**Screening kiosk for waiting rooms**

**Who and why**
- A regional health authority tenders for kiosks in clinics and libraries. Visitors answer questions on a screen and wear a headset that gives low-power pulses and red light.
- Shy visitors should want to walk up to it: a floor-standing touch-screen kiosk in the shape of a friendly robot, on casters, with a wired headset.

**Volume**
- 150 a year.

**Use**
- Screen leans by hand through at least 15 degrees, and stays put under a 5 N finger press.
- Headset and cord, up to 1.1 kg, park on either side of the robot and stay where they are put.
- Headset adjusts without tools: at least 30 mm in length and 15 mm in height. The emitters stay at the temples.

**Size and handling**
- At most 1,350 mm high and 35 kg.
- Rolls through an 800 mm doorway with the headset parked.

**Must fit**
- 12.1 inch touch display, VESA 100.
- Mini-ITX computer, changed from behind with the head in place.
- Two emitters, 27 mm across and 4 mm thick.
- C14 mains inlet; USB and LAN at the rear.

**Power and surroundings**
- 230 V, 45 W; indoors, 5 to 40 °C.

**Safety, to IEC 60601-1**
- Two means of patient protection between mains and wearer.
- Must not tip when pushed at the top of the head with 15% of its weight, casters turned the worst way.
- Mains parts sit inside a fire enclosure.

**Who makes it**
- A small shop for plastic covers and sheet metal.
- Our moulding press takes parts up to 350 mm long.
- Two fitters assemble with hand tools.

The designer's answer:

## What the brief comes down to

Nothing needs a motor. Each joint moves by hand and must then hold.

- **Parked headset:** 1.1 kg is 11 N. At the end of an arm that reaches 309 mm, that is 11 × 0.309 = 3.4 N m. The arm itself, about 0.9 kg acting 0.12 m out, adds 1.1 N m. The shoulder must hold 4.5 N m.
- **Finger on the screen:** the lowest point of the screen opening is 101 mm below the tilt axis, so 5 N gives 0.5 N m, plus the head's own weight.
- **Push at the head:** at full lean the head's top is about 1,213 mm high. A push of 15% of the weight needs the tipping edge 0.15 × 1,213 = 182 mm from the middle.

## Standing on casters

A caster that trails inward loses its 24 mm of trail. With the stems on a 225 mm radius, close inside a 500 mm base:

| Casters | Worst tipping edge | Result |
|---|---|---|
| 4 | 225 cos 45° − 24 = 135 mm | 11% of the weight |
| 5 | 225 cos 36° − 24 = 158 mm | 13% |
| 6 | 225 cos 30° − 24 = 171 mm | 14%: one more caster, and still short |

Ballast doesn't help, since the test force grows with the weight. With no headset hung, five casters would pass with their stems on a 255 mm radius, which asks for a base about 560 mm across. A base of 500 mm, in line with the 504 mm over the arms, would let visitors stand closer to the screen. The price would be a missed target, and a robot that can fall on someone.

The base is therefore 570 mm across, with seven casters on a 260 mm radius: 260 cos 25.7° − 24 = 210 mm, 17.3% of the weight, for about 3.6 kg more than the 500 mm base. A headset at the end of a level arm, with the other arm level too, moves the weight (1.1 × 0.309 + 2 × 0.9 × 0.12) / 30.6 = 0.018 m ahead and 1.1 × 0.27 / 30.6 = 0.010 m aside, 21 mm in all. That leaves 189 mm, or 15.6%; six casters would leave 180 mm, just under 15%. It is close and takes the robot's own weight as centred, so it must still be pushed with the headset hung and both arms level.

The floor is a 6.35 mm steel disc of 556 mm. It carries everything, puts about 12 kg at the bottom and closes the fire enclosure below.

## A frame inside, or shells that carry

| Option | Why it wins or loses |
|---|---|
| Self-supporting plastic torso | Taking the back off for service removes half the structure |
| **Steel frame, hung with covers** | Either torso shell comes off with the head in place |

Two uprights of 25 × 25 × 1.5 mm tube carry two crossbars and the neck post. With 15% of 30.6 kg (45 N) at the head, the uprights' feet see 45 × 1.09 / 2 = 24.5 N m each. On a section modulus of about 970 mm³ that is about 25 MPa, low for S235.

The uprights stand behind the crossbars, so a socket reaches each shoulder nut along its axis.

## Arms that park the headset

The robot has arms anyway, so they are the hangers. A ratchet would hold, but it must be released and it resists a visitor who pulls. A friction brake slips instead.

Four disc springs press with about 710 N on two phenolic linings. With a friction of 0.3 and a mean radius of 19 mm, they hold 710 × 2 × 0.3 × 0.019 = 8 N m against the 4.5 needed. Hanging down, the arm gives way at 8 / 0.309 = 26 N at its end. A keyed washer meets a 6 mm dowel at both ends of a 145 degree swing. Lowered, the arm drops the headset, and the cord has only the floor, where people trip. Each arm tip needs a hook from which the headset and its coiled cord hang free, not over the arm as drawn: a lowered arm passes 6 mm from the torso and would jam the headset there. The hook is to be tried over the whole swing.

The arm is 381 mm long, too long for the press, so it is moulded as a shell and a tip that meet 192 mm from the shoulder.

## A ball that leans in its ring

The tilt axis runs through the middle of a 356 mm ball. The ball therefore stays 3.6 mm clear of the neck ring as the head leans from 4 to 24 degrees. The face's lower corners stand out of the ball and come within about 1 mm of the ring at the 4 degree end, where they can trap a finger. The chin must be recut; the gap has to be worked out for a child's finger. Two bought torque hinges of 1.5 N m hold it. A clamp knob would have to be loosened for every visitor.

## A headset that stays centred

A strap would pull the emitters off the temples. Instead, each temple has a 14-tooth, module 1 pinion between two racks, so brow and nape bands move equally and oppositely. Each travels 17.5 mm, 35 mm together. One of 24 clicks moves each band π × 14 / 24 = 1.83 mm. A detent of 0.3 N m in each knob, friction included, holds 2 × 0.3 / (2 × 0.007) = 43 N between brow and nape; without friction about 26 N would remain.

On top, an M6 screw lowers the crown by 20 mm on two 9 mm pins.

## What each piece is made of

The base, torso and head covers are too large for the press, so they are vacuum formed. Collar and neck ring are simple open shapes and are formed the same way. That asks for draft, generous rounds, 0.8 mm seams, and 5.5 mm holes under washers for M4 screws.

| Pieces | Material | Process |
|---|---|---|
| Frame tubes, plates, shell carriers | steel S235 | sawn, laser cut, bent; welded, powder coated |
| Base plate | steel S235 | laser cut |
| Tray; door and port panel | galvanised DX51D; DC01 | laser cut; tray bent |
| Base, waist, torso, side and head covers, collar, neck ring | ABS V0, 3 mm | vacuum formed, routed, painted |
| Arm shells and tips, collar rims, crown shell, knobs | ABS | injection moulded |
| Ears; click rings | ABS V0; acetal | injection moulded |
| Headset bands, top cap, slider covers, lead guides | PA12 | sintered |
| Racks | ABS | routed, teeth cut |
| Lugs, ribs, arm and crown plates, shoulder washers, arch halves | ABS | laser cut; arch bent hot |
| Torso and head blocks | ABS | sawn, drilled |
| Black arc, visor, ear caps; chest boss | acrylic | laser cut, first two bent; turned |
| Shoulder shaft, keyed washer | 42CrMo4 | turned and milled; laser cut and broached |
| Shoulder housing, posts, knob rings; bush | aluminium 6061; bronze | turned |
| Pinions, crown spindle | brass | turned; teeth hobbed |
| Lead tubes; knob springs | brass; spring steel | sawn; coiled |
| Analyser board | FR4 | etched, placed |
| Arm stiffener, head deck, display bracket, knob caps | aluminium 5052 | laser cut; deck bent |
| Friction washers | phenolic laminate | routed |
| Liners, pads, gasket | foam | laser cut |

Casters, hinges, display, computer, supply, fan, sockets and fasteners are bought.

## Power, heat and wires

Computer 25 W, fan 1.5 W and display with controller 11 W make 37.5 W. At 85% efficiency that is 44 W from the wall. The headset's board takes 1 W from the computer's USB; if the 25 W doesn't include it, the wall gives 38.5 / 0.85 = 45.3 W, and the computer or the supply must be a thriftier one. The 100 W medical supply has two means of patient protection, and the headset's board has its own isolation barrier.

About 33 W stays in the torso. Carrying it off at a 10 K rise takes 33 / (1.2 × 1,005 × 10) = 0.0027 m³, or 2.7 litres, of air a second, through an 80 mm fan in the door.

Head cables climb through 25 mm grommets beside the neck post, with a bow for the tilt. The arms carry no wires. Mains and earth wires run in service loops clamped at both ends, so the panels can be wired while they stand off. The headset's leads pass the racks inside a brass tube, on which the rear band slides.

## Building it and getting back in

1. Fit casters, posts and lower covers to the base plate; lower the welded frame in and bolt it from below.
2. Fit shoulders, side covers, arms and neck ring.
3. Screw blocks to the carriers, then bond the front shell to them in place, which takes up its forming scatter.
4. Fit the loaded tray and the head, and wire both.
5. Close the back; fit port panel and door. Build the headset and plug it in.

For service, the 220 × 310 mm tray passes whole through the 226 × 318 mm rear opening, once its wires are disconnected and the licence dongle is pulled.

## Against the brief

| Target | Verdict |
|---|---|
| Shy visitors walk up to it | Not shown: to be tried with visitors |
| Height 1,350 mm | Met: about 1,213 at full lean |
| 800 mm doorway | Met as drawn: about 675 with the headset hung and its cord gathered up, 730 with a caster swung out sideways; to be measured again with the headset on its hook |
| 35 kg | To be weighed: 30.6 kg estimated, 34.6 at worst |
| Lean of 15 degrees | Met: 20 |
| 5 N on the screen | To be tested: about 1.2 N m estimated with the head's weight, against 3 |
| No trapped fingers, to IEC 60601-1 | **Missed:** the gap under the chin closes to about 1 mm |
| 1.1 kg parked, either side | **Missed:** a raised arm holds, with 4.5 N m against 8 at a friction of 0.3, but a lowered arm lets the headset slide off, and the cord lies on the floor |
| Headset 30 and 15 mm, emitters at the temples | Length and height met: 35 and 20; bands move equally, but the fit across the head is open |
| Display, computer, emitters, rear ports | Met: VESA 100 holes, a 170 mm board, emitters of 27 × 4 mm; C14, USB and LAN on the rear panel |
| Service from behind | Met: a 220 × 310 mm tray through 226 × 318 mm, head in place |
| 45 W; 5 to 40 °C | 44 W worked out, or 45.3 if the headset's board comes on top of the computer's 25; both to be tested |
| Patient protection, fire enclosure | Designed in; to be tested |
| 15% push | To be tested: 17.3% worked out with the weight centred, 15.6% with the headset hung and both arms level |
| 350 mm press | Met: the longest moulded piece, the collar rim, is 320 mm |
| 150 a year, two fitters with hand tools | Not shown: the hours for one robot, and the tools for its pressed bushes and dowels, have to be worked out |

Trade-offs I accept:
- The 570 mm base keeps visitors 35 mm further off than one of 500 mm. The "no pushing" sign, ISO 7010 P017, which the 500 mm base would need, can't replace it.
- A push of roughly 3 / 0.18 = 17 N at the head's top makes the neck slip; the head's own weight shifts this by a few newtons either way.
- The two temple knobs must be turned together, to the same tick.
- The temple pads stay 159 mm apart; only length and height adjust. Whether the emitters then sit at the temples of narrow and wide heads stays open, and must be tried before release.

## Open points

Not yet in the model that follows, and each holds up its release:
- the hooks on the arm tips
- the finger gap under the chin

The weighing, the push test and the trial of the headset on narrow and wide heads hold it up too.

design.py (build123d, millimetres) builds the pieces and their assembly, and ends with product, the parts list, where each made piece names the folder of its shop programs. Its other words: bodies: what moves as one, the first standing still; joins: how the copies of a body hold; joints: a tree, each at 0 in the pose drawn; stops: copies that meet at the end of a range; couples: gears, screws, belts and cables; followers: pushed along until they touch; rolls: how it runs on the floor; springs: their two ends; cables: drawn only; order: each copy with the way it comes from, and how far; show: about six seconds of the product at work; along: threaded on before the wire is fixed; carries: the load of its use; yearly: how many are made in a year; spec: the ratings, loads, sizes and flows of such a product; drives: what moves each axis. Part 1 of 4:

FILE: design.py
"""Health screening kiosk robot: a touch-screen head, a barrel torso, two paddle arms, a base on casters, and a wired helmet."""

import math
from functools import cache

from build123d import *


# Stock
WALL = 3  # formed ABS covers
SKIN = 2.5  # mouldings
THIN, STIFF, SHEET, ALU, PLATE, HEAVY, SLAB = 1.21, 1.9, 2.28, 3.04, 4.76, 6.35, 9.53
TUBE, TUBE_WALL, TUBE_R = 25, 1.5, 3
LUG_T = 12  # ABS plate for the lugs that lap the covers' seams
BOND = 0.15  # glue line
CLEAR = {3: 3.4, 4: 4.5, 5: 5.5, 8: 9, 10: 11}
SHELL_HOLE, WASHER = 5.5, (9, 4.3, 0.8)  # M4 through a formed cover, with room for its scatter; ISO 7089
CLINCH_HOLE, RIVET_NUT = 5.4, (6, 4, 10)  # M4 nuts in sheet and in tube

# Casters and base
DECK_Z = 104  # underside of the base plate
WHEEL_D, TYRE, WHEEL_Y, TRAIL = 75, 6, (9, 27), 24
CASTER_R, CASTER_TURN, CASTER_HEADING = 260, -3.2, -100  # the stems stand as far out as the skirt allows, and clear of the ribs
CASTER_COUNT = 7
BASE_PLATE_R = 278  # a closed floor under the mains parts, and the mass that keeps the robot upright
RIBS, RIB_R = 8, 160  # carry a foot on the base cover down to the plate: number, inner edge
SKIRT_Z, WAIST_Z = 100, 251  # 4 under the torso, as the formed tops may come out at the full sheet thickness
BASE_PROFILE = [(285, SKIRT_Z), (281, 175), (235, 201), (151, 218), (148, WAIST_Z)]  # radius, height
BASE_ROUNDS = [6, 70, 5, 6]
ARC_R, ARC_HALF, ARC_T, ARC_CORNER = (240.5, 276.5), 43.5, 1.5, 2
WAIST_HALF, WAIST_FRONT, WAIST_SIDE, WAIST_CORNER, WAIST_H = 185, 171, 118, 22, 14
FRAME_WAY = (250, 90, 10)  # opening for the frame's feet
POST_AT, POST_D, POST_THREAD = (60, 95), 12, 12
FLOOR_Z = DECK_Z + HEAVY
POST_L = WAIST_Z - WALL - FLOOR_Z

# Torso
TORSO_HALF, TORSO_FRONT, TORSO_TOP, TORSO_FOOT = 187, 186, 872, 258
BELLY_Z, BELLY_R, HEM_Z, HEM_R = 510, 2000, 300, 62
CROWN, EDGE_ROLL, SEAM, RECESS_ROUND = 17, 11, 0.8, 6.5
SIDE_X, SIDE_ROUND, SIDE_GROW = 204, 38, 6.5
NECK_WAY, NECK_WAY_TILT = (115, 794, 20), 12  # opening under the collar: half width, foot at the seam, corner
SEAM_LUG_X, SEAM_LUG_ANGLE, LUG_PLAY = (178, 199), 4, 0.3  # behind the side seams: its ends, its place over and under the belly line
PANEL_Z, PANEL_FLOOR, PANEL_SLOT, PANEL_PITCH, PANEL_HOLE = 433, 178, (126, 26), 42, 16.5
KICK, KICK_Y, KICK_DRAFT = (135, 293, 4, 11), 172, 30  # recess over the hem: half width and top at that depth, its floor's sinking and rise
BOSS_Z, BOSS_D, BOSS_H, BOSS_ROUND, BOSS_STEM, BOSS_HOLE = 708, 15, 9, 2, 10, 10.2
BAY_Y, BAY = 160, (304, 364, 14)  # rear recess: floor, width, height, corner
BAY_X, BAY_Z = 133, {"shell": (-170, 170), "door": (-58, 152), "ports": (-152, -82)}  # screws, from the belly line
DOOR, PORTS, BAY_WAY = (290, 234), (290, 93), (226, 318, 6)  # the whole tray passes the opening behind them
DOOR_Z, PORT_Z = (BELLY_Z + sum(BAY_Z[k]) / 2 for k in ("door", "ports"))
FAN, FAN_PITCH, FAN_UP, DOOR_EARTH = (80, 25), 71.5, 40, (-80, 10)
INLET_X, INLET_CUT, INLET_PITCH, SOCKET_X = -65, (47, 28), 40, 80  # IEC 60320 C14 module
MAIN_EARTH, BOND_EARTH = (-16, 0), (-102, -18)  # the inlet's earth has a stud to itself; the bonds leave from the other
DATA_X, DATA_PITCH, DATA_DEPTH = 36, 28, 26  # panel sockets on leads to the computer
DATA_PORTS = {"usb": (26, (13, 6), 12), "lan": (2, (12, 11), 20)}  # height on the panel, mouth, height of the body
CLAMP_AT, CLAMP_FOOT, MAINS_D = (15, -22), 3, 7  # keeps the mains plug in while the robot is pushed
WIRE_D, HARNESS_D = 2.4, 6  # a mains or earth wire; the four that run together from the port panel
PORT_CLAMP, TRAY_CLAMP, DOOR_CLAMP, CARRIER_CLAMP = (-30, -22), (-30, -138), (-73, 42), (126, 4)  # studs of the clamps at the ends of the service loops

# Collar and neck ring
COLLAR_Z, COLLAR_TILT = 695, 45  # the outlines are drawn on a plane that slopes through this height
COLLAR_OUT, COLLAR_OUT_START = (160, 130, 200, 0), -44  # half width, corner radius, apex radius, flat
COLLAR_IN, COLLAR_IN_START = (147, 120, 180, 0), -62
COLLAR_SWELL = [(0, 3), (0.19, 12), (0.38, 21.5), (0.56, 21.5), (0.78, 12), (1, 0)]  # share of the way down the chest, height over it
COLLAR_SWEEP, RIM_T, RIM_ROUNDS = (66, 44), 4.5, (3.5, 1.8)  # rounds: outer edge, edge toward the dome
RING_R, RING_TOP, RING_DRAFT, RING_BORE, RING_SCREW_R = 111, 877, 3, 170, 97
COLLAR_HOLE_R, COLLAR_PLAY = RING_R + SEAM, 0.45  # room at each of the rim's legs, for what the moulding scatters
DOME_START = COLLAR_IN_START + COLLAR_PLAY - BOND  # the dome is bonded against the rim's bow

# Frame
UPRIGHT_X, UPRIGHT_Y = 100, TUBE  # behind the crossbars, so that a socket wrench reaches the shoulder nuts along their axis
FOOT, FOOT_PITCH = (40, 80), 56
BAR_Z, LOW_BAR_Z = 767.5, 312.5
UPRIGHT_L = BAR_Z + TUBE / 2 - FLOOR_Z - SLAB
PLATE_X = SIDE_X - WALL - PLATE
SHOULDER_PLATE = [(34, -45), (59, 52), (22, 84)]  # its right half, from the shoulder's axis
END_PLATE, SIDE_SCREW_Y, SIDE_SCREW_UP = (108, 34), 46, 48
CARRIER_H, CARRIER_FRONT, CARRIER_LIPS, CARRIER_EARTH, BEND_R = 360, 155, (45, 32), (100, 0), 3
CARRIER_WINDOWS, CARRIER_WEB = [(-138, -6), (46, 138)], 24  # from and to along y; the bars between and beside them
BLOCK_AT, BLOCK_SIDE = (78, 150), 20
NECK_POST_Y, NECK_PLATE, NECK_PLATE_Z, NECK_CABLE_X = 25, 160, 826, 35

# Electronics
TRAY, TRAY_Z, TRAY_LIP, TRAY_SCREW_Y, TRAY_BEND_R = (220, 310), BELLY_Z, 10, 140, 1.5
SUPPLY, SUPPLY_AT, SUPPLY_PITCH = (129, 97, 30), (-30, -83), 66
COMPUTER, COMPUTER_AT, COMPUTER_HOLES = 170, (0, 56), [(-78.65, -80.1), (78.83, -80.1), (-78.65, 74.84), (78.83, 51.98)]  # mini-ITX
BOARD, BOARD_AT, BOARD_PITCH, BOARD_T = (100, 60), (69, -82), (90, 50), 1.6
BOARD_PLUGS = {"usb": (-43, 0), "headset": (33, 18), "helmet": (33, 0), "cup": (33, -18)}
GROMMET_D, GROMMET_BORE = 32, 25  # an HDMI plug, 23 across its corners, passes
STANDOFF_L, STANDOFF_D, TRAY_EARTH = 8, 5.4, (-70, -143)
FUSE_STUD, FUSE_HOLDER, FUSE_EAR, FUSE_TABS = (-99, 20), (18, 40, 14), 7, 30  # the fused terminal block's body; from it to the stud; pitch of its terminals
SADDLE, SADDLE_WALL, SADDLE_X = (24, 24, 10), 2, -62  # guides for the inside cables; place of the lower one

# Arms; z runs outward from the arm's inner face
SHOULDER_Z, ARM_X, ARM_LIFT, ARM_RANGE = 705, 210, 126, 145
ARM_ROOT, ARM_TIP, ARM_L, ARM_SPLIT = 72, 57, 252, 192
ARM_PEAK, ARM_BOW, ARM_CROWN, ARM_ROUND = (30, 42), 1750, 194, 7
ARM_SCREWS, TIP_SCREWS = [(-36, -44), (-36, 44), (175, -46), (175, 46)], [(209, -44), (209, 44), (291, 0)]
SHAFT_D, SHAFT_FLATS, SHAFT_END, FLANGE_D, FLANGE_T, FLANGE_PCD, PILOT_D = 12, 8.95, -58, 52, 6, 40, 16
LINING, HUB_D, HUB_FLANGE, HUB_PCD, BUSH_D = (48, 24, 1.5), 50, (84, 8), 68, 16
STOP_R, STOP_D, HUB_SINK = 32, 6, 11.4
KEYED_D, KEYED_LUG, KEYED_SLOT = 52, (38, 12), (SHAFT_D + 0.1, SHAFT_FLATS + 0.05)  # lug: reach, width; the slot is broached
SHOULDER_SPRING = (25, 12.2, 0.9, 1.2)  # DIN 2093: outside, bore, thickness, fitted height
HUB_TOP = WALL - FLANGE_T - LINING[2]
HUB_SEAT = PLATE_X - ARM_X
HUB_BACK = HUB_SEAT - HUB_FLANGE[1]
KEYED_Z = HUB_BACK - LINING[2] - SLAB
WASHER_Z = KEYED_Z - 4 * SHOULDER_SPRING[3] - 2.5

# Head; x across, y up, z out of the screen, from the middle of the ball
HEAD_Z, LEAN, LEAN_RANGE = 1023, 12, (4, 24)
BALL_R, BALL_SIDE, FACE = 178, 166, 113
BALL_BACK = 160
BEZEL_HALF, BEZEL_TOP, BEZEL_CHIN, BEZEL_ARCH, BEZEL_JAW, BEZEL_CORNER, BEZEL_ROUND, DRAFT = 154, 160, 150, 210, 550, 18, 8, 3
SCREEN, SCREEN_Y, SCREEN_Z, WINDOW = (248, 186), -8, 97, (274, 212, 16)  # the opening leaves 1 round the active area
FAIRING = (80, 0.76)  # the bezel's corners fade into the ball: length, scale
POST_WAY = (80, -138, 8)  # notch for the post and the cables: width, top, corner
HEAD_BLOCKS, HEAD_BLOCK_D = [(-70, 124), (70, 124), (-40, -131), (40, -131)], 12
HEAD_LUG, HEAD_LUG_TURN, HEAD_LUG_SCREW = (8, 10), 24, 4.5  # across the seam: half angle, depth; from top and bottom; behind the seam
DISPLAY, GLASS_T, VESA, VESA_PAD = (280, 212, 10), 2, 100, 5  # VESA 100
GASKET_T, GASKET_FITTED = 3, 2
GLASS_Z = SCREEN_Z - WALL - GASKET_FITTED - GLASS_T
BRACKET_Z = GLASS_Z - DISPLAY[2] - VESA_PAD - ALU
CONTROLLER, CONTROLLER_Y, CONTROLLER_PITCH = (120, 46), 88, (110, 36)
DECK_Y, DECK_FRONT, DECK_REAR, WING_HALF, WING_X = 18, 84, 116, 45, 152  # widths of its front and rear tongue
DECK_LIPS, DECK_BEND_R, WING_WINDOW = (40, 46, 34), 4, (100, 72, 56)  # lips: front, rear, sides; window: middle, length, width
DECK_SCREWS, BACK_SCREWS = [(x, 44) for x in (-33, -12, 12, 33)], [(x, y) for x in (-44, 44) for y in (2, -18)]
EAR_X, EAR_R, EAR_TOP, EAR_H, EAR_SCREW, EAR_CAP_R, EAR_BEVEL, SPEAKER_D = 161.5, 80, 58, 17, 34, 56, 1.5, 40
EAR_WAY = 124  # opening under each ear
HINGE_X, HINGE_HALF, HINGE_T, HINGE_LOW, HINGE_BARREL = 17, 18, 4, 12, 16  # inner end, half length, feet, axis over the base
HINGE_BASE, HINGE_LEAF = (7, 24), (27, 26)  # screws: from the inner end, pitch
CAP_FRONT, CAP_HALF, STOP_SCREW_Y = 50, 35, -40
CAP_Z = HEAD_Z - HINGE_LOW - PLATE
CAP_BACK = (DECK_Y / math.cos(math.radians(LEAN_RANGE[1])) + HINGE_LOW) / math.tan(math.radians(LEAN_RANGE[1]))
STOP_SCREW_TOP = HEAD_Z + DECK_Y / math.cos(math.radians(LEAN_RANGE[0])) - (STOP_SCREW_Y + 5) * math.tan(math.radians(LEAN_RANGE[0]))
NECK_POST_L = CAP_Z - BAR_Z + TUBE / 2

# Helmet; x across, y aft, z up, from the middle of the band
HELMET_AT, HELMET_TURN = (268.2, -154.4, 772.1), (35.6, 34.9, -117.1)
BAND_X, BAND_T, BAND_HALF, BAND_START, BAND_TRAVEL, BAND_ROUND = 96, 7, 18, 54, 17.5, 3
BROW, BROW_RISE, BROW_LIFT = (BAND_X, 81, 110, 9), 38, 16
NAPE, NAPE_SKEW, NAPE_TOP, NAPE_FOOT, NAPE_DROP, CORD_Z = (BAND_X, 42, 162, 9), 24, 24, -100, (2, 30), -66
LINER_T, PAD_T, VISOR_T, VISOR_START, VISOR_END_R = 8, 5, 1.5, 29, 36
BAND_WALL, BAND_RIM = 1.8, 4.5  # round the hollows behind the liners
BROW_HOLLOW, BROW_RIB_PITCH = 52, 34  # its start; only the middle is hollow, where the band bends least
NAPE_HOLLOW, NAPE_RIBS, RIB_GAP = 14, (-17, -42), 24  # the hollow for the leads: start, heights of its ribs, their gap
LEAD_WAY, LEAD_X = (4.8, 3.6, 4.5), BAND_X - BAND_T + 2.65  # width, height of the tunnel, depth of the groove; the tunnel's middle
LEAD_HOLE, LEAD_HOLE_D, LEAD_D = (11.5, 2.5), 3, 0.8  # behind the emitter, in line with the tunnel
LEAD_TUBE, LEAD_TUBE_AT = (3, 0.25, 35), 17  # across, wall, length; its start; it stays in the band's tunnel over the whole travel
LEAD_GUIDE, GUIDE_PEG, GUIDE_PEG_AT = (26, 5.4, 5.6), (7, 3), 21.5  # its end, width, height; the slot that locates it
CORD_D, GLAND_THREAD, GLAND_NUT, GLAND_BOSS = 5, 8, (15, 3), (24, 3.5, 4)  # nut: across, high; boss: across, high, wall
MODULE, TEETH, RACK_GAPS, RACK_BACKLASH, SLIDER_POST, SLIDER_POST_D = 1, 14, 9, 0.24, (18.5, 3), 5
RACK_END, RACK_SHOULDER, BAND_END, RACK_CORNER = 17.5, 35.5, 40, 3.2  # along a leg: the rack's tip, its collar, the band's end
TONGUE = (24, 24, 1.6)  # is bonded into the band and shows its scale: length, width, step from the inner face
KEY_AT, KEY = (8, 12), (27, 2.6, 2.5)  # guides a rack and ends its travel: length, width, height
SCALE_START, SCALE_END, SCALE_HALF, SCALE_DEPTH = 33.5, 63, 9, 1.5  # the scale runs on under the slider, whose end is its index
TICK, TICK_LENGTHS, TICK_RANGE = (0.8, 0.4), (2, 3.5), range(-5, 9)  # width, depth; short and long; one to a click, counted from the middle size
SLIDER_HALF, FOOT_HALF, SLIDE_PLAY = 46, 45, 0.3
ARCH_T, ARCH_HALF, ARCH_Z, ARCH_SWEEP, ARCH_SCREW = 4, 24, 24, 75, (62, 12)
GUIDE_Y, GUIDE_D, GUIDE_ROOT, SLEEVE_TOP = 20, 9, 2, 121.5  # the crown's guide pins: place, size, radius at the root; end of their sleeves
YOKE, YOKE_Z = (64, 24), 124  # the thick plate in the cap from which they hang: plan, underside
ARCH_R = BAND_X - BAND_T - SLIDE_PLAY
SLIDER_H = BAND_T + 2 * SLIDE_PLAY + SKIN
LOBE_R, LOBE_AT, LOBE_WALL, BRIDGE_R, CROWN_TRAVEL = 64, (28, 62), 1.8, 81.5, 20
TOP_CAP, TOP_CAP_DOME, TOP_CAP_Z = (55, 38), (61, 100, 69), (125.5, 129)  # plan; radius, length and height of its dome; ends of its bearing
CROWN_RIM = [(-120, 98), (-63, 65), (-27, 57), (27, 56), (66, 49)]
NUT_Z, NUT_L, CROWN_FOOT, CROWN_PLATE_R, CROWN_RIB_R = 123.5, 6, 93.5, 28, 21.5
KNOB_R, KNOB_H, KNOB_HUB, KNOB_RING_D, KNOB_FLUTES, KNOB_GAP, STEM_D, STEM_FLAT = 20, 19, 13, 21, 24, 0.7, 8, 3
STEM_THREAD, EMITTER, NAPE_PAD = 8.5, (27, 4), (25, 15, -10, 40)  # pad: thickness, half angle, lower and upper edge
KNOB_SPRING, KNOB_WASHER = (17, 1.2, 2.5, 18.5), (19, 13, 1.5)  # outside, wire, active coils, free length; DIN 988
CLICKS, RIDGES, RIDGE_R, RIDGE = 24, 8, (13, 16.2), (1, 0.4, 35)  # notches in a click ring; ridges on the slider: number, ends; height, land, flank angle
CLICK_RING, CLICK_GAP = (6.5, 16.8, 3.3), 0.2  # radii, height; its gap to the slider
KNOB_RIBS, KNOB_RIB = 4, (14.6, 1.3, 1)  # turn the click ring: number; inner radius, thickness, lower end
KNOB_CAP = (12.4, 0.76)

UP = (Align.CENTER, Align.CENTER, Align.MIN)
DOWN = (Align.CENTER, Align.CENTER, Align.MAX)
SIDES = (1, -1)


def sin(degrees):
    return math.sin(math.radians(degrees))


def cos(degrees):
    return math.cos(math.radians(degrees))


def tan(degrees):
    return math.tan(math.radians(degrees))


def polar(r, degrees, centre=(0, 0)):
    return (centre[0] + r * cos(degrees), centre[1] + r * sin(degrees))


def corners(dx, dy, centre=(0, 0)):
    """The four corners of a pattern dx by dy."""
    return [(centre[0] + i * dx / 2, centre[1] + j * dy / 2) for j in (-1, 1) for i in (-1, 1)]


def rounded_line(points, radii):
    """An open line through points, with a radius at each inner corner."""
    edges, here = [], Vector(points[0])
    for before, corner, after, r in zip(points, points[1:], points[2:], radii):
        a, b = (Vector(before) - Vector(corner)).normalized(), (Vector(after) - Vector(corner)).normalized()
        run = r / tan(a.get_angle(b) / 2)
        edges += [Edge.make_line(here, Vector(corner) + a * run), Edge.make_tangent_arc(Vector(corner) + a * run, -a, Vector(corner) + b * run)]
        here = Vector(corner) + b * run
    return [*edges, Edge.make_line(here, points[-1])]


def u_parts(shape):
    """A U that opens toward -y: the centres of its right corner and its apex, and the angle at which they meet."""
    half, corner, apex, flat = shape
    angle = math.degrees(math.acos((half - corner) / math.hypot(apex - corner, flat)) + math.atan2(flat, apex - corner))
    return (half - corner, 0), (0, (corner - apex) * sin(angle) + flat * cos(angle)), angle


def u_face(shape, grow=0, leg=100):
    """The area inside a U, grown all round, with straight legs."""
    side, middle, angle = u_parts(shape)
    corner, apex = shape[1] + grow, shape[2] + grow
    right = [(shape[0] + grow, -leg), polar(corner, 0, side), polar(corner, angle / 2, side), polar(corner, angle, side), polar(apex, angle, middle)]
    edges = [Edge.make_three_point_arc(right[4], polar(apex, 90, middle), (-right[4][0], right[4][1])), Edge.make_line(right[0], (-right[0][0], -leg))]
    for s in SIDES:
        p = [(s * x, y) for x, y in right]
        edges += [Edge.make_line(p[0], p[1]), Edge.make_three_point_arc(*p[1:4])] + ([Edge.make_line(p[3], p[4])] if shape[3] else [])
    return Face(Wire(edges))


def u_walk(shape, grow):
    """Lengths of a U's half apex, flat and corner, and a function from a distance along it to the point and its outward direction."""
    side, middle, angle = u_parts(shape)
    corner, apex = shape[1] + grow, shape[2] + grow
    runs = (apex * math.radians(90 - angle), shape[3], corner * math.radians(angle))

    def at(distance):
        s = abs(distance)
        if s <= runs[0]:
            way = 90 - math.degrees(s / apex)
            x, y = polar(apex, way, middle)
        elif s <= runs[0] + runs[1]:
            way = angle
            x, y = polar(s - runs[0], angle - 90, polar(apex, angle, middle))
        else:
            way = angle - math.degrees((s - runs[0] - runs[1]) / corner)
            x, y = polar(corner, way, side)
        sign = math.copysign(1, distance)
        return Vector(sign * x, y), Vector(sign * cos(way), sin(way))

    return runs, at


# ---------------------------------------------------------------- base


def base_profile(inset, below=0):
    """Half of the base cover's section, its surface moved inward by inset."""
    points = [Vector(p) for p in [*BASE_PROFILE, (0, WAIST_Z)]]
    normals = [(b - a).normalized().rotate(Axis.Z, 90) for a, b in zip(points, points[1:])]
    skirt = (points[1] - points[0]) / (points[1].Y - points[0].Y)
    first = points[0] - Vector(inset / abs(normals[0].X), 0) - skirt * below
    moved = [first, *(p + (m + n) * (inset / (1 + m.dot(n))) for p, m, n in zip(points[1:], normals, normals[1:])), points[-1] - Vector(0, inset)]
    radii = [r - inset * math.copysign(1, m.cross(n).Z) for r, m, n in zip(BASE_ROUNDS, normals, normals[1:])]
    with BuildSketch() as profile:
        with BuildLine():
            add(rounded_line(moved, radii))
            Polyline(moved[-1], (0, first.Y), first)
        make_face()
    return profile.sketch


@cache
def base_form(inset=0, below=0):
    with BuildPart() as form:
        revolve(Plane.XZ * base_profile(inset, below), Axis.Z)
    return form.part


POSTS = corners(2 * POST_AT[0], 2 * POST_AT[1])
FOOT_BOLTS = corners(2 * UPRIGHT_X, FOOT_PITCH, (0, UPRIGHT_Y))
CASTERS = [polar(CASTER_R, CASTER_TURN + 360 * k / CASTER_COUNT) for k in range(CASTER_COUNT)]


def frame_way():
    """What the frame and the post screws take out of the base and waist covers."""
    with BuildSketch(Plane.XY.offset(WAIST_Z - 2 * WALL)) as way:
        with Locations((0, UPRIGHT_Y)):
            RectangleRounded(*FRAME_WAY)
        with Locations(*POSTS):
            Circle(SHELL_HOLE / 2)
    return way.sketch


def make_base_plate():
    with BuildPart() as plate:
        with BuildSketch():
            Circle(BASE_PLATE_R)
            for places, d in ((CASTERS, 10), (FOOT_BOLTS, 8), (POSTS, 4)):
                with Locations(*places):
                    Circle(CLEAR[d] / 2, mode=Mode.SUBTRACT)
        extrude(amount=HEAVY)
    return plate.part


def make_cover_post():
    with BuildPart() as post:
        Cylinder(POST_D / 2, POST_L, align=UP)
        chamfer(post.edges().filter_by(GeomType.CIRCLE), 0.5)
        for end in (Plane.XY.offset(POST_L), Plane.XY.rotated((180, 0, 0))):
            add(end.location * blind_thread(4, POST_THREAD), mode=Mode.SUBTRACT)
    return post.part


def make_base_cover():
    with BuildPart() as cover:
        add(base_form())
        add(base_form(WALL, 5), mode=Mode.SUBTRACT)
        extrude(frame_way(), 4 * WALL, mode=Mode.SUBTRACT)
    return cover.part


def make_base_rib():
    with BuildPart() as rib:
        with BuildSketch():
            add(base_profile(WALL + BOND))
            with Locations((RIB_R, FLOOR_Z)):
                Rectangle(BASE_PLATE_R, WAIST_Z, align=Align.MIN, mode=Mode.INTERSECT)
        extrude(amount=WALL, dir=(0, 0, 1))
    return rib.part


# The black arc lies on the base's shoulder, a cone of this slope whose tip is at this height.
ARC_SLOPE = math.degrees(math.atan2(BASE_PROFILE[2][1] - BASE_PROFILE[1][1], BASE_PROFILE[1][0] - BASE_PROFILE[2][0]))
ARC_TIP = BASE_PROFILE[1][1] + BASE_PROFILE[1][0] * tan(ARC_SLOPE) + BOND / cos(ARC_SLOPE)
ARC_REACH = [r / cos(ARC_SLOPE) for r in ARC_R]


def make_black_arc():
    with BuildPart() as arc:
        with BuildSketch(Plane.XZ.rotated((0, 0, -90 - ARC_HALF))):
            with Locations(Location((0, ARC_TIP), -ARC_SLOPE)):
                with Locations((ARC_REACH[0], 0)):
                    Rectangle(ARC_REACH[1] - ARC_REACH[0], ARC_T, align=Align.MIN)
        revolve(axis=Axis.Z, revolution_arc=2 * ARC_HALF)
        fillet(arc.edges().filter_by(lambda e: e.length < 2 * ARC_T), ARC_CORNER)
    return arc.part


@cache
def waist_form(inset=0, below=0):
    top, depth = WAIST_Z + WALL - inset, WAIST_H - inset + below
    with BuildPart() as form:
        with BuildSketch(Plane.XY.offset(top)) as plan:
            with BuildLine():
                for s in SIDES:
                    ThreePointArc((-WAIST_HALF, s * WAIST_SIDE), (0, s * WAIST_FRONT), (WAIST_HALF, s * WAIST_SIDE))
                    Line((s * WAIST_HALF, -WAIST_SIDE), (s * WAIST_HALF, WAIST_SIDE))
            make_face()
            fillet(plan.vertices(), WAIST_CORNER)
            offset(amount=-inset - 1)
        extrude(amount=-depth, taper=-DRAFT)
        fillet(form.faces().sort_by(Axis.Z)[-1].edges(), WAIST_H - 3 - inset)
    return form.part


def make_waist_cover():
    with BuildPart() as cover:
        add(waist_form())
        add(waist_form(WALL, 5), mode=Mode.SUBTRACT)
        extrude(frame_way(), 4 * WALL, mode=Mode.SUBTRACT)
    return cover.part


# ---------------------------------------------------------------- torso


def torso_arcs(x):
    """Centre (y, z) and radius of the shoulder, the belly and the hem at x, and how far the edge rolls in there."""
    belly = BELLY_R - TORSO_FRONT + CROWN * (x / TORSO_HALF) ** 2
    rise = TORSO_TOP - BELLY_Z
    top = (BELLY_R**2 - belly**2 - rise**2) / (2 * (BELLY_R - rise))
    hem = belly - math.sqrt((BELLY_R - HEM_R) ** 2 - (BELLY_Z - HEM_Z) ** 2)
    return ((0, TORSO_TOP - top), top), ((belly, BELLY_Z), BELLY_R), ((hem, HEM_Z), HEM_R), EDGE_ROLL * (x / TORSO_HALF) ** 14


def torso_line(x, inset, last=270):
    """The front half of the side outline at x, from the top of the shoulder round to the hem, as three arcs in (y, z)."""
    top, belly, hem, roll = torso_arcs(x)
    slope = 14 * roll / x if x else 0
    inset = roll + inset * math.hypot(1, slope)
    upper, lower = (180 - math.degrees(math.atan2(c[1] - BELLY_Z, belly[0][0] - c[0])) for c in (top[0], hem[0]))
    return [[polar(r - inset, a, c) for a in (a0, (a0 + a1) / 2, a1)] for (c, r), a0, a1 in ((top, 90, upper), (belly, upper, lower), (hem, lower, last))]


@cache
def torso_form(inset=0, half=190, back=10):
    """The front half of the torso as a solid that runs on behind the seam, its surface moved inward by inset."""
    sections = []
    for k in range(-10, 11):
        x = half * sin(7.5 * k) / sin(75)
        arcs = torso_line(x, inset, 262)
        start, end = arcs[0][0], arcs[2][2]
        closing = [end, (back, end[1] - (back - end[0]) * tan(8)), (back, start[1] + back * tan(DRAFT)), start]
        sections.append(Wire([Edge.make_three_point_arc(*[(x, *p) for p in arc]) for arc in arcs] + [Edge.make_line((x, *a), (x, *b)) for a, b in zip(closing, closing[1:])]))
    return Solid.make_loft(sections)


def belly_point(x, z, inset):
    """The point of the front surface at x and z, moved inward by inset, and the outward direction there."""
    _, (centre, r), _, _ = torso_arcs(x)
    way = Vector(2 * CROWN * x / TORSO_HALF**2, -1, (z - BELLY_Z) / r).normalized()
    return Vector(x, centre[0] - math.sqrt(r**2 - (z - BELLY_Z) ** 2) - inset / way.Y, z), way


def front_plane(y, z):
    return Plane(origin=(0, -y, z), x_dir=(1, 0, 0), z_dir=(0, -1, 0))


def neck_way():
    half, low, corner = NECK_WAY
    with BuildSketch(front_plane(0, low).rotated((-NECK_WAY_TILT, 0, 0))) as way:
        RectangleRounded(2 * half, 120, corner, align=(Align.CENTER, Align.MIN))
    return way.sketch


@cache
def front_recesses(deeper=0):
    """The connector recess and the recess over the hem; deeper by a wall's thickness, they shape the inside."""
    with BuildPart() as panel:
        with BuildSketch(front_plane(PANEL_FLOOR - deeper, PANEL_Z)):
            SlotOverall(*(v + 2 * deeper * tan(22.5) for v in PANEL_SLOT))
        extrude(amount=18, taper=-45)
    half, top, depth, rise = KICK
    with BuildPart() as kick:
        for y in (TORSO_FRONT - 80, TORSO_FRONT + 4):
            grow = (y - KICK_Y) * tan(KICK_DRAFT) + deeper / cos(KICK_DRAFT)
            with BuildSketch(front_plane(y, top - 60)):
                RectangleRounded(2 * (half + grow), 2 * (60 + grow), 9 + deeper)
        loft()
        add(Pos(0, 0, rise) * torso_form(depth + deeper, 160), mode=Mode.SUBTRACT)
    return [panel.part, kick.part]


@cache
def rear_recesses(deeper=0):
    with BuildPart() as bay:
        with BuildSketch(front_plane(BAY_Y - deeper, BELLY_Z)):
            grow = deeper * tan(22.5)
            RectangleRounded(BAY[0] + 2 * grow, BAY[1] + 2 * grow, BAY[2] + grow)
        extrude(amount=30, taper=-45)
    return [bay.part]


def recessed(form, recesses, inset):
    """A torso form with its recesses, whose rims are rounded."""
    foot = Plane(origin=(0, -140, TORSO_FOOT - 8), z_dir=(0, sin(8), cos(8)))
    with BuildPart() as part:
        add(form)
        split(bisect_by=foot)
        add(recesses(inset), mode=Mode.SUBTRACT)
        fillet([e for e in part.edges(Select.NEW) if form.shell().distance_to(e @ 0.5) < 0.01 and foot.to_local_coords(e @ 0.5).Z > 0.1], RECESS_ROUND - inset)
    return part.part


@cache
def torso_room(recesses):
    """The inside of a torso shell, which is also its forming tool."""
    return recessed(torso_form(WALL, 199, 16), recesses, WALL)


def torso_shell(recesses):
    with BuildPart() as shell:
        add(recessed(torso_form(), recesses, 0))
        with Locations((0, -SEAM / 2, TORSO_FOOT)):
            Box(2 * TORSO_HALF, 300, 700, align=(Align.CENTER, Align.MAX, Align.MIN), mode=Mode.INTERSECT)
        add(torso_room(recesses), mode=Mode.SUBTRACT)
        extrude(neck_way(), 200, both=True, mode=Mode.SUBTRACT)
    return shell.part


BOSS_SEAT = Plane(origin=belly_point(0, BOSS_Z, 0)[0], x_dir=(1, 0, 0), z_dir=belly_point(0, BOSS_Z, 0)[1])
PANEL_HOLES = [(k * PANEL_PITCH, 0) for k in (-1, 0, 1)]
BAY_SCREWS = {use: [(s * BAY_X, z) for z in heights for s in SIDES] for use, heights in BAY_Z.items()}


def make_torso_front():
    with BuildPart() as front:
        add(torso_shell(front_recesses))
        with BuildSketch(front_plane(PANEL_FLOOR, PANEL_Z)):
            with Locations(*PANEL_HOLES):
                Circle(PANEL_HOLE / 2)
        extrude(amount=2 * WALL, both=True, mode=Mode.SUBTRACT)
        with Locations(BOSS_SEAT):
            Cylinder(BOSS_HOLE / 2, 4 * WALL, mode=Mode.SUBTRACT)
    return front.part


def bay_openings():
    with BuildSketch(front_plane(BAY_Y, BELLY_Z)) as openings:
        RectangleRounded(*BAY_WAY)
        with Locations(*sum(BAY_SCREWS.values(), [])):
            Circle(SHELL_HOLE / 2)
    return openings.sketch


def make_torso_rear():
    with BuildPart() as rear:
        add(torso_shell(rear_recesses))
        extrude(bay_openings(), 2 * WALL, both=True, mode=Mode.SUBTRACT)
    return rear.part


@cache
def side_form(inset=0):
    """A side cover as a solid; its outer face lies at z = 0, and y is the height."""
    arcs = torso_line(TORSO_HALF, 0)
    with BuildPart() as form:
        with BuildSketch(Plane.XY.offset(-inset)):
            with BuildLine():
                ThreePointArc(arcs[0][2], arcs[0][0], (-arcs[0][2][0], arcs[0][2][1]))
                for s in SIDES:
                    for arc in arcs[1:]:
                        ThreePointArc(*[(s * y, z) for y, z in arc])
                Line(arcs[2][2], (-arcs[2][2][0], arcs[2][2][1]))
            make_face()
            offset(amount=SIDE_GROW - inset)
        extrude(amount=-SIDE_ROUND - 5, dir=(0, 0, 1))
        fillet(form.faces().sort_by(Axis.Z)[-1].edges(), SIDE_ROUND - inset)
    return form.part


SIDE_DEPTH = SIDE_X - TORSO_HALF - SEAM
SIDE_SCREWS = [(s * SIDE_SCREW_Y, z) for z in (SHOULDER_Z + SIDE_SCREW_UP, LOW_BAR_Z) for s in SIDES]


def side_openings():
    with BuildSketch() as openings:
        with Locations((0, SHOULDER_Z)):
            Circle(HUB_D / 2 + 3)
        with Locations(*SIDE_SCREWS):
            Circle(SHELL_HOLE / 2)
    return openings.sketch


def make_side_cover():
    with BuildPart() as cover:
        add(side_form())
        add(side_form(WALL), mode=Mode.SUBTRACT)
        split(bisect_by=Plane.XY.offset(-SIDE_DEPTH))
        extrude(side_openings(), 2 * WALL, both=True, mode=Mode.SUBTRACT)
    return cover.part


def belly_depth(x, inset):
    """How far the front surface, moved inward by inset, lies from the seam at x, on the belly line."""
    _, (centre, r), _, roll = torso_arcs(x)
    return r - centre[0] - roll - inset * math.hypot(1, 14 * roll / x)


def make_seam_lug():
    """Bonded into a side cover; a torso shell's edge lies on its free end."""
    (free, fast), r = SEAM_LUG_X, SIDE_ROUND - WALL - BOND
    centre = (SIDE_X - SIDE_ROUND, belly_depth(TORSO_HALF, 0) + SIDE_GROW - SIDE_ROUND)
    under_shell = [(x, belly_depth(x, WALL + LUG_PLAY)) for x in (free, (free + TORSO_HALF) / 2, TORSO_HALF)]
    in_cover = [(x, centre[1] + math.sqrt(r**2 - (x - centre[0]) ** 2)) for x in (TORSO_HALF + SEAM, (TORSO_HALF + fast) / 2, fast)]
    with BuildPart() as lug:
        with BuildSketch():
            with BuildLine():
                ThreePointArc(*under_shell)
                Line(under_shell[2], in_cover[0])
                ThreePointArc(*in_cover)
                Polyline(in_cover[2], (fast - 6, in_cover[2][1]), (free, under_shell[0][1] - 6), under_shell[0])
            make_face()
        extrude(amount=LUG_T, dir=(0, 0, 1))
    return lug.part


BLOCK_SEAT, BLOCK_WAY = belly_point(BLOCK_AT[0], BELLY_Z + BLOCK_AT[1], WALL + BOND)
BLOCK_L, BLOCK_MITRE = -BLOCK_SEAT.Y - CARRIER_FRONT, math.degrees(math.atan2(BLOCK_WAY.Z, -BLOCK_WAY.Y))
INSERT_HOLE = (5, 11)  # for the body of an M4 insert, whose knurl stands over it and is melted in


def make_torso_block():
    """Square ABS bar with an insert at z = 0. The belly slopes as much across as up at its other end, so one cut serves all four."""
    with BuildPart() as block:
        Box(BLOCK_SIDE, BLOCK_SIDE, BLOCK_L + BLOCK_SIDE, align=UP)
        split(bisect_by=Plane(origin=(0, 0, BLOCK_L), z_dir=(tan(BLOCK_MITRE), tan(BLOCK_MITRE), 1)), keep=Keep.BOTTOM)
        add(Rot(180, 0, 0) * drilled(*INSERT_HOLE), mode=Mode.SUBTRACT)
    return block.part


def make_chest_boss():
    with BuildPart() as boss:
        Cylinder(BOSS_D / 2, BOSS_H, align=UP)
        fillet(boss.edges().sort_by(Axis.Z)[-1], BOSS_ROUND)
        Cylinder(BOSS_STEM / 2, 2 * WALL, align=DOWN)
    return boss.part


def collar_plane(side):
    """The sloping plane on which the collar's front (1) or rear (-1) outline is drawn; its y runs down the chest."""
    return Plane(origin=(0, 0, COLLAR_Z), x_dir=(-side, 0, 0), z_dir=(0, -side * sin(COLLAR_TILT), cos(COLLAR_TILT)))


@cache
def collar_outline(shape, start, grow=0):
    """All that lies within one of the collar's outlines, front and rear."""
    with BuildPart() as half:
        extrude(collar_plane(1) * Pos(0, start, 40) * u_face(shape, grow, 200), 220, dir=collar_plane(1).z_dir)
        split(bisect_by=Plane.XZ)
        mirror(about=Plane.XZ)
    return half.part


@cache
def collar_form(over=0, half=165):
    """The collar's dome as a solid, grown from its underside by over."""
    sections = []
    for k in range(-6, 7):
        x = half * k / 6
        (centre, r), *_ = torso_arcs(x)
        share = x / COLLAR_IN[0]
        sweep = COLLAR_SWEEP[0] - (COLLAR_SWEEP[0] - COLLAR_SWEEP[1]) * share**2
        right = [polar(r + 1 + swell * (1 - share**2), 90 - sweep * t, centre) for t, swell in COLLAR_SWELL]
        curve = Edge.make_spline([(x, -y, z) for y, z in right[:0:-1]] + [(x, y, z) for y, z in right])
        ways = [curve.tangent_at(j / 32) for j in range(33)]
        points = [curve.position_at(j / 32) + Vector(0, -w.Z, w.Y) * over for j, w in enumerate(ways)]
        ends = [points[0] - ways[0] * 24, points[-1] + ways[-1] * 24]
        feet = [Vector(x, e.Y + s * (e.Z - 700 + over) * tan(12), 700 + over) for e, s in zip(ends, (-1, 1))]
        closing = [points[-1], ends[1], feet[1], feet[0], ends[0], points[0]]
        sections.append(Wire([Edge.make_spline(points, [ways[0], ways[-1]]), *(Edge.make_line(a, b) for a, b in zip(closing, closing[1:]))]))
    return Solid.make_loft(sections)


def make_collar():
    """One half."""
    with BuildPart() as collar:
        add(collar_form(WALL, 156))
        add(collar_outline(COLLAR_IN, DOME_START, -COLLAR_PLAY), mode=Mode.INTERSECT)
        add(collar_form(), mode=Mode.SUBTRACT)
        Cylinder(COLLAR_HOLE_R, 2 * HEAD_Z, mode=Mode.SUBTRACT)
        split(bisect_by=Plane.XZ.offset(SEAM / 2))
    return collar.part


@cache
def shoulders_form(over, half):
    """The top of the torso, front and rear, grown by over."""
    sections = []
    for k in range(-7, 8):
        x = half * sin(10 * k) / sin(70)
        (centre, r), *_, roll = torso_arcs(x)
        points = [(x, *polar(r - roll + over, a, centre)) for a in (5, 90, 175)]
        sections.append(Wire([Edge.make_three_point_arc(*points), Edge.make_line(points[2], points[0])]))
    return Solid.make_loft(sections)


def make_collar_rim():
    outside = shoulders_form(BOND + RIM_T, 166)
    outer, inner = collar_outline(COLLAR_OUT, COLLAR_OUT_START), collar_outline(COLLAR_IN, COLLAR_IN_START)
    with BuildPart() as rim:
        add(outside)
        add(outer, mode=Mode.INTERSECT)
        add(inner, mode=Mode.SUBTRACT)
        split(bisect_by=Plane.XZ.offset(SEAM / 2))
        for outline, r in zip((outer, inner), RIM_ROUNDS):
            fillet([e for e in rim.edges() if all(form.shell().distance_to(e @ 0.5) < 0.01 for form in (outside, outline))], r)
        add(shoulders_form(BOND, 176), mode=Mode.SUBTRACT)
    return rim.part


RING_SCREWS = [polar(RING_SCREW_R, 45 + 90 * k) for k in range(4)]
RING_FOOT_Z = NECK_PLATE_Z + SHEET


def ring_form(inset=0, above=0):
    """The neck ring as a solid cup that stands on the neck plate, its surface moved inward by inset."""
    floor, top = RING_FOOT_Z + inset, RING_TOP + above
    with BuildPart() as form:
        with Locations((0, 0, floor)):
            Cone(*(RING_R - inset + (z - RING_TOP) * tan(RING_DRAFT) for z in (floor, top)), top - floor, align=UP)
        fillet(form.edges().filter_by(GeomType.CIRCLE).sort_by(Axis.Z)[0], 7 - inset)
    return form.part


def ring_openings():
    with BuildSketch(Plane.XY.offset(RING_FOOT_Z)) as openings:
        Circle(RING_BORE / 2)
        with Locations(*RING_SCREWS):
            Circle(SHELL_HOLE / 2)
    return openings.sketch


def make_neck_ring():
    with BuildPart() as ring:
        add(ring_form())
        add(ring_form(WALL, 5), mode=Mode.SUBTRACT)
        extrude(ring_openings(), 2 * WALL, both=True, mode=Mode.SUBTRACT)
    return ring.part


# ---------------------------------------------------------------- frame and panels


def square_tube(length):
    with BuildPart() as tube:
        with BuildSketch():
            RectangleRounded(TUBE, TUBE, TUBE_R)
            RectangleRounded(TUBE - 2 * TUBE_WALL, TUBE - 2 * TUBE_WALL, TUBE_R - TUBE_WALL, mode=Mode.SUBTRACT)
        extrude(amount=length)
    return tube.part


TRAY_HOLES_Z = [TRAY_Z + s * TRAY_SCREW_Y - FLOOR_Z - SLAB for s in SIDES]


def make_upright():
    with BuildPart() as upright:
        add(square_tube(UPRIGHT_L))
        with Locations(*[(0, TUBE / 2, z) for z in TRAY_HOLES_Z]):
            Cylinder(RIVET_NUT[0] / 2, 3 * TUBE_WALL, rotation=(90, 0, 0), mode=Mode.SUBTRACT)
    return upright.part


def make_crossbar():
    return square_tube(2 * PLATE_X)


def make_neck_post():
    return square_tube(NECK_POST_L)


FOOT_HOLES = [(0, s * FOOT_PITCH / 2) for s in SIDES]


def make_foot():
    with BuildPart() as foot:
        with BuildSketch():
            RectangleRounded(*FOOT, 6)
            Circle(5, mode=Mode.SUBTRACT)  # vent
            with Locations(*FOOT_HOLES):
                Circle(4, mode=Mode.SUBTRACT)
        extrude(amount=SLAB)
    return foot.part


HUB_SCREWS = [polar(HUB_PCD / 2, 45 + 90 * k) for k in range(4)]
SHOULDER_PLATE_HOLES = [(s * SIDE_SCREW_Y, SIDE_SCREW_UP) for s in SIDES]
END_PLATE_HOLES = [(s * SIDE_SCREW_Y, 0) for s in SIDES]


def make_shoulder_plate():
    with BuildPart() as plate:
        with BuildSketch() as outline:
            Polygon(*SHOULDER_PLATE, *[(-x, y) for x, y in SHOULDER_PLATE[::-1]], align=None)
            fillet(outline.vertices(), 12)
            Circle(HUB_D / 2 + 0.2, mode=Mode.SUBTRACT)
            with Locations(*SHOULDER_PLATE_HOLES):
                Circle(2, mode=Mode.SUBTRACT)
            with Locations((0, BAR_Z - SHOULDER_Z)):
                Circle(3, mode=Mode.SUBTRACT)  # vent
        extrude(amount=PLATE)
        with Locations(*[(x, y, PLATE) for x, y in HUB_SCREWS]):
            CounterSinkHole(CLEAR[5] / 2, HUB_SINK / 2, counter_sink_angle=90)
    return plate.part


def make_end_plate():
    with BuildPart() as plate:
        with BuildSketch():
            RectangleRounded(*END_PLATE, 8)
            with Locations(*END_PLATE_HOLES):
                Circle(2, mode=Mode.SUBTRACT)
            Circle(3, mode=Mode.SUBTRACT)  # vent
        extrude(amount=PLATE)
    return plate.part


NECK_CABLE_HOLES = [(s * NECK_CABLE_X, NECK_POST_Y) for s in SIDES]


def make_neck_plate():
    with BuildPart() as plate:
        with BuildSketch():
            RectangleRounded(NECK_PLATE, NECK_PLATE, 10)
            with Locations((0, NECK_POST_Y)):
                RectangleRounded(TUBE + 0.4, TUBE + 0.4, TUBE_R, mode=Mode.SUBTRACT)
            with Locations((0, -44)):
                SlotOverall(100, 44, mode=Mode.SUBTRACT)
            with Locations(*NECK_CABLE_HOLES):
                Circle(GROMMET_D / 2, mode=Mode.SUBTRACT)
            with Locations(*RING_SCREWS):
                Circle(CLINCH_HOLE / 2, mode=Mode.SUBTRACT)
        extrude(amount=SHEET)
    return plate.part


CAP_HOLES = corners(2 * (HINGE_X + HINGE_BASE[0]), HINGE_BASE[1])


def make_neck_cap():
    half = [(10, -CAP_FRONT), (CAP_HALF, -HINGE_HALF), (CAP_HALF, HINGE_HALF), (14, CAP_BACK)]
    with BuildPart() as cap:
        with BuildSketch() as outline:
            Polygon(*half, *[(-x, y) for x, y in half[::-1]], align=None)
            fillet(outline.vertices(), 4)
            with Locations(*CAP_HOLES):
                Circle(2, mode=Mode.SUBTRACT)
            with Locations((0, STOP_SCREW_Y)):
                Circle(3, mode=Mode.SUBTRACT)
        extrude(amount=PLATE)
    return cap.part


def lip(way, reach, width, height, thickness, radius=BEND_R):
    """A square bend and its flange on a sheet that lies on z = 0. Its outer face is reach from the origin along way; it ends at height, up or down."""
    up = height > 0
    inner = (reach - thickness - radius, thickness + radius if up else -radius)
    with BuildPart() as flange:
        with BuildSketch(Plane.XZ.rotated((0, 0, way))):
            with Locations(inner):
                Circle(radius + thickness)
                Circle(radius, mode=Mode.SUBTRACT)
                Rectangle(20, 20, align=(Align.MIN, Align.MAX if up else Align.MIN), mode=Mode.INTERSECT)
            with Locations((reach, (inner[1] + height) / 2)):
                Rectangle(thickness, abs(height - inner[1]), align=(Align.MAX, Align.CENTER))
        extrude(amount=width / 2, both=True)
    return flange.part


CARRIER_X = UPRIGHT_X + TUBE / 2
CARRIER_BENDS = [(180, CARRIER_FRONT, CARRIER_H, -CARRIER_LIPS[0]), (0, BAY_Y - WALL, CARRIER_H, CARRIER_LIPS[1])]
CARRIER_NUTS = [(BAY_Y - WALL, y, BAY_X - CARRIER_X) for y in sorted({s * z for zs in BAY_Z.values() for z in zs for s in SIDES})]


def make_shell_carrier():
    front, rear = CARRIER_FRONT - STIFF - BEND_R, BAY_Y - WALL - STIFF - BEND_R
    height = (CARRIER_H - 3 * CARRIER_WEB) / 2
    with BuildPart() as carrier:
        with BuildSketch():
            with Locations(((rear - front) / 2, 0)):
                Rectangle(front + rear, CARRIER_H)
            for start, end in CARRIER_WINDOWS:
                with Locations(*[((start + end) / 2, s * (height + CARRIER_WEB) / 2) for s in SIDES]):
                    RectangleRounded(end - start, height, 14, mode=Mode.SUBTRACT)
            for place, d in ((CARRIER_EARTH, 4), (CARRIER_CLAMP, 3)):
                with Locations(place):
                    Circle(d / 2, mode=Mode.SUBTRACT)
        extrude(amount=STIFF)
        add([lip(*bend, STIFF) for bend in CARRIER_BENDS])
        with Locations(*[(-CARRIER_FRONT, s * BLOCK_AT[1], BLOCK_AT[0] - CARRIER_X) for s in SIDES]):
            Cylinder(CLEAR[4] / 2, 3 * STIFF, rotation=(0, 90, 0), mode=Mode.SUBTRACT)
        with Locations(*CARRIER_NUTS):
            Cylinder(CLINCH_HOLE / 2, 3 * STIFF, rotation=(0, 90, 0), mode=Mode.SUBTRACT)
    return carrier.part


TRAY_BENDS = [(way, TRAY[1] / 2, TRAY[0], TRAY_LIP) for way in (90, 270)]
TRAY_SCREWS = corners(2 * UPRIGHT_X, 2 * TRAY_SCREW_Y)
SUPPLY_SCREWS = [(SUPPLY_AT[0] + s * SUPPLY_PITCH / 2, SUPPLY_AT[1]) for s in SIDES]
TRAY_STANDOFFS = [(COMPUTER_AT[0] + x, COMPUTER_AT[1] + y) for x, y in COMPUTER_HOLES] + corners(*BOARD_PITCH[::-1], BOARD_AT)


def make_tray():
    with BuildPart() as tray:
        with BuildSketch():
            Rectangle(TRAY[0], TRAY[1] - 2 * (THIN + TRAY_BEND_R))
            with Locations(COMPUTER_AT):
                RectangleRounded(120, 120, 10, mode=Mode.SUBTRACT)
            for places, d in ((TRAY_SCREWS, SHELL_HOLE), (SUPPLY_SCREWS, CLEAR[3]), (TRAY_STANDOFFS, STANDOFF_D), ([TRAY_EARTH], 4), ([TRAY_CLAMP, FUSE_STUD], 3)):
                with Locations(*places):
                    Circle(d / 2, mode=Mode.SUBTRACT)
        extrude(amount=THIN)
        add([lip(*bend, THIN, TRAY_BEND_R) for bend in TRAY_BENDS])
    return tray.part


FAN_SCREWS = corners(FAN_PITCH, FAN_PITCH, (0, FAN_UP))

def make_service_door():
    with BuildPart() as door:
        with BuildSketch():
            RectangleRounded(*DOOR, 8)
            for k in range(-4, 5):
                with Locations((0, FAN_UP + 8 * k)):
                    SlotOverall(2 * round(math.sqrt(38**2 - (8 * k) ** 2)), 5, mode=Mode.SUBTRACT)
            with Locations((0, -50)):
                with GridLocations(66, 10, 3, 6):
                    SlotOverall(58, 5, mode=Mode.SUBTRACT)
            screws = [(x, z + BELLY_Z - DOOR_Z) for x, z in BAY_SCREWS["door"]]
            for places, d in ((screws, SHELL_HOLE), (FAN_SCREWS, CLEAR[4]), ([DOOR_EARTH], 4), ([DOOR_CLAMP], 3)):
                with Locations(*places):
                    Circle(d / 2, mode=Mode.SUBTRACT)
        extrude(amount=THIN)
    return door.part


INLET_SCREWS = [(INLET_X, s * INLET_PITCH / 2) for s in SIDES]
DATA_SCREWS = [(DATA_X + s * DATA_PITCH / 2, y) for y, *_ in DATA_PORTS.values() for s in SIDES]


def make_port_panel():
    with BuildPart() as panel:
        with BuildSketch():
            RectangleRounded(*PORTS, 8)
            with Locations((INLET_X, 0)):
                RectangleRounded(INLET_CUT[0] + 0.4, INLET_CUT[1] + 0.4, 2, mode=Mode.SUBTRACT)
            for y, (width, height), _ in DATA_PORTS.values():
                with Locations((DATA_X, y)):
                    RectangleRounded(width + 4, height + 4, 1.5, mode=Mode.SUBTRACT)
            screws = [(x, z + BELLY_Z - PORT_Z) for x, z in BAY_SCREWS["ports"]]
            for places, d in ((screws, SHELL_HOLE), ([*INLET_SCREWS, *DATA_SCREWS, CLAMP_AT], CLEAR[3]), ([MAIN_EARTH, BOND_EARTH], 4), ([PORT_CLAMP], 3), ([(SOCKET_X, 0)], PANEL_HOLE)):
                with Locations(*places):
                    Circle(d / 2, mode=Mode.SUBTRACT)
        extrude(amount=STIFF)
    return panel.part


def make_analyser_board():
    with BuildPart() as board:
        with BuildSketch():
            Rectangle(*BOARD)
            with Locations(*corners(*BOARD_PITCH)):
                Circle(1.6, mode=Mode.SUBTRACT)
        extrude(amount=BOARD_T)
    return board.part


# ---------------------------------------------------------------- arms and shoulders


def paddle(inset=0):
    """The arm's outline: two rounds and their tangents."""
    lean = 90 - math.degrees(math.asin((ARM_ROOT - ARM_TIP) / ARM_L))
    root, tip = ([polar(r - inset, a, (x, 0)) for a in (lean, far, -lean)] for r, x, far in ((ARM_ROOT, 0, 180), (ARM_TIP, ARM_L, 0)))
    with BuildSketch() as outline:
        with BuildLine():
            ThreePointArc(*root)
            ThreePointArc(*tip)
            Line(root[0], tip[0])
            Line(root[2], tip[2])
        make_face()
    return outline.sketch


@cache
def arm_form(inset=0):
    """The whole arm as a solid, crowned both ways, its surface moved inward by inset."""
    x, top = ARM_PEAK
    axis = top - ARM_CROWN
    bow = [polar(ARM_BOW - inset, a, (x, top - ARM_BOW)) for a in (80, 87, 94)]
    with BuildPart() as crown:
        with BuildSketch(Plane.XZ):
            with BuildLine():
                ThreePointArc(*bow)
                Polyline(bow[2], (bow[2][0], axis), (bow[0][0], axis), bow[0])
            make_face()
        revolve(axis=Axis((0, 0, axis), (1, 0, 0)))
    with BuildPart() as form:
        extrude(paddle(inset), top + 5, dir=(0, 0, 1), taper=DRAFT)
        add(crown.part.rotate(Axis((0, 0, axis), (1, 0, 0)), 180), mode=Mode.INTERSECT)
        fillet([e for e in form.edges() if min(v.Z for v in e.vertices()) > 5], ARM_ROUND - inset)
    return form.part


def arm_end(tip):
    """The drafted plane on which the white shell or the grey tip ends; the piece lies on its upper side."""
    s = 1 if tip else -1
    return Plane(origin=(ARM_SPLIT + s * 0.15, 0, 0), z_dir=(s * cos(1), 0, -sin(1)))


def arm_moulding(tip, screws):
    with BuildPart() as bosses:
        with Locations(*[(x, y, WALL + ALU) for x, y in screws]):
            Cone(4.2, 4.6, 45, align=UP)
        add(arm_form(SKIN / 2), mode=Mode.INTERSECT)
    with BuildPart() as pins:
        with Locations(*[(x, y, WALL + ALU - 1) for x, y in screws]):
            Cone(1.72, 1.3, 45, align=UP)
        add(arm_form(SKIN + 0.5), mode=Mode.INTERSECT)
    with BuildPart() as shell:
        add(arm_form())
        add(arm_form(SKIN), mode=Mode.SUBTRACT)
        split(bisect_by=arm_end(tip))
        add(bosses.part)
        add(pins.part, mode=Mode.SUBTRACT)
    return shell.part


def make_arm_shell():
    return arm_moulding(False, ARM_SCREWS)


def make_arm_tip():
    return arm_moulding(True, TIP_SCREWS)


def make_arm_plate():
    with BuildPart() as plate:
        with BuildSketch():
            add(paddle(SKIN + 0.5))
            Circle(FLANGE_D / 2 + 1, mode=Mode.SUBTRACT)
            with Locations(*ARM_SCREWS, *TIP_SCREWS):
                Circle(4.6, mode=Mode.SUBTRACT)
        extrude(amount=WALL)
    return plate.part


FLANGE_SCREWS = [polar(FLANGE_PCD / 2, 45 + 90 * k) for k in range(4)]


def make_arm_stiffener():
    with BuildPart() as stiffener:
        with BuildSketch():
            add(paddle(SKIN + 1))
            with Locations((104, 0)):
                RectangleRounded(120, 84, 24, mode=Mode.SUBTRACT)
            with Locations((232, 0)):
                RectangleRounded(90, 62, 24, mode=Mode.SUBTRACT)
            for places, d in (([(0, 0)], PILOT_D + 0.3), (FLANGE_SCREWS, CLEAR[5]), (ARM_SCREWS + TIP_SCREWS, 5)):
                with Locations(*places):
                    Circle(d / 2, mode=Mode.SUBTRACT)
        extrude(amount=ALU)
    return stiffener.part


def make_shoulder_washer():
    with BuildPart() as washer:
        Cylinder(FLANGE_D, WALL, align=UP)
        Hole(FLANGE_D / 2 + 2)
    return washer.part


def turned(profile):
    """A solid of revolution about z from (radius, z) points."""
    with BuildPart() as solid:
        with BuildSketch(Plane.XZ):
            Polygon(*profile, align=None)
        revolve(axis=Axis.Z)
    return solid.part


JOURNAL_R, FLATS_Z, THREAD_Z, PILOT_END = SHAFT_D / 2 - 0.015, HUB_BACK - 0.5, WASHER_Z + 4, WALL + 3  # 12 f7


def make_shoulder_shaft():
    back, r = WALL - FLANGE_T, FLANGE_D / 2
    with BuildPart() as shaft:
        add(turned([(0, SHAFT_END), (5, SHAFT_END), (SHAFT_D / 2, SHAFT_END + 1), (SHAFT_D / 2, THREAD_Z), (JOURNAL_R, THREAD_Z), (JOURNAL_R, back), (r - 0.5, back), (r, back + 0.5),
                    (r, WALL), (PILOT_D / 2, WALL), (PILOT_D / 2, PILOT_END - 0.5), (PILOT_D / 2 - 0.5, PILOT_END), (0, PILOT_END)]))
        with Locations(*[(0, s * (SHAFT_FLATS / 2 + 5), FLATS_Z) for s in SIDES]):
            Box(20, 10, 50, align=DOWN, mode=Mode.SUBTRACT)
        with Locations(*FLANGE_SCREWS):
            Hole(2.5)
    return shaft.part


def make_shoulder_housing():
    bore, r = BUSH_D / 2, HUB_FLANGE[0] / 2
    with BuildPart() as housing:
        add(turned([(bore, HUB_BACK), (r - 0.5, HUB_BACK), (r, HUB_BACK + 0.5), (r, HUB_SEAT), (HUB_D / 2, HUB_SEAT), (HUB_D / 2, HUB_TOP - 0.5),
                    (HUB_D / 2 - 0.5, HUB_TOP), (bore + 0.5, HUB_TOP), (bore, HUB_TOP - 0.5)]))
        with Locations(*HUB_SCREWS):
            Hole(2.5)
        with Locations((0, STOP_R)):
            Hole(STOP_D / 2 - 0.01)
    return housing.part


BUSH_R, BUSH_BORE, BUSH_L = BUSH_D / 2 + 0.02, SHAFT_D / 2 + 0.03, 17  # the bore closes to 12 H8 in its seat


def make_shoulder_bush():
    return turned([(BUSH_BORE, 0), (BUSH_R - 0.4, 0), (BUSH_R, 0.4), (BUSH_R, BUSH_L - 0.4), (BUSH_R - 0.4, BUSH_L), (BUSH_BORE + 0.4, BUSH_L), (BUSH_BORE, BUSH_L - 0.4)])


def make_friction_washer():
    with BuildPart() as washer:
        Cylinder(LINING[0] / 2, LINING[2], align=UP)
        Hole(LINING[1] / 2)
    return washer.part


def make_keyed_washer():
    """Its two lugs meet the stop pin at the ends of the arm's range."""
    reach, width = KEYED_LUG
    with BuildPart() as washer:
        with BuildSketch() as outline:
            Circle(KEYED_D / 2)
            for angle, side in ((180, -1), (180 + ARM_RANGE, 1)):
                with Locations(Rot(0, 0, angle) * Pos(reach / 2, side * (STOP_D + width) / 2)):
                    Rectangle(reach, width)
            fillet(outline.vertices(), 2)
            Rectangle(*KEYED_SLOT, mode=Mode.SUBTRACT)
        extrude(amount=SLAB)
    return washer.part
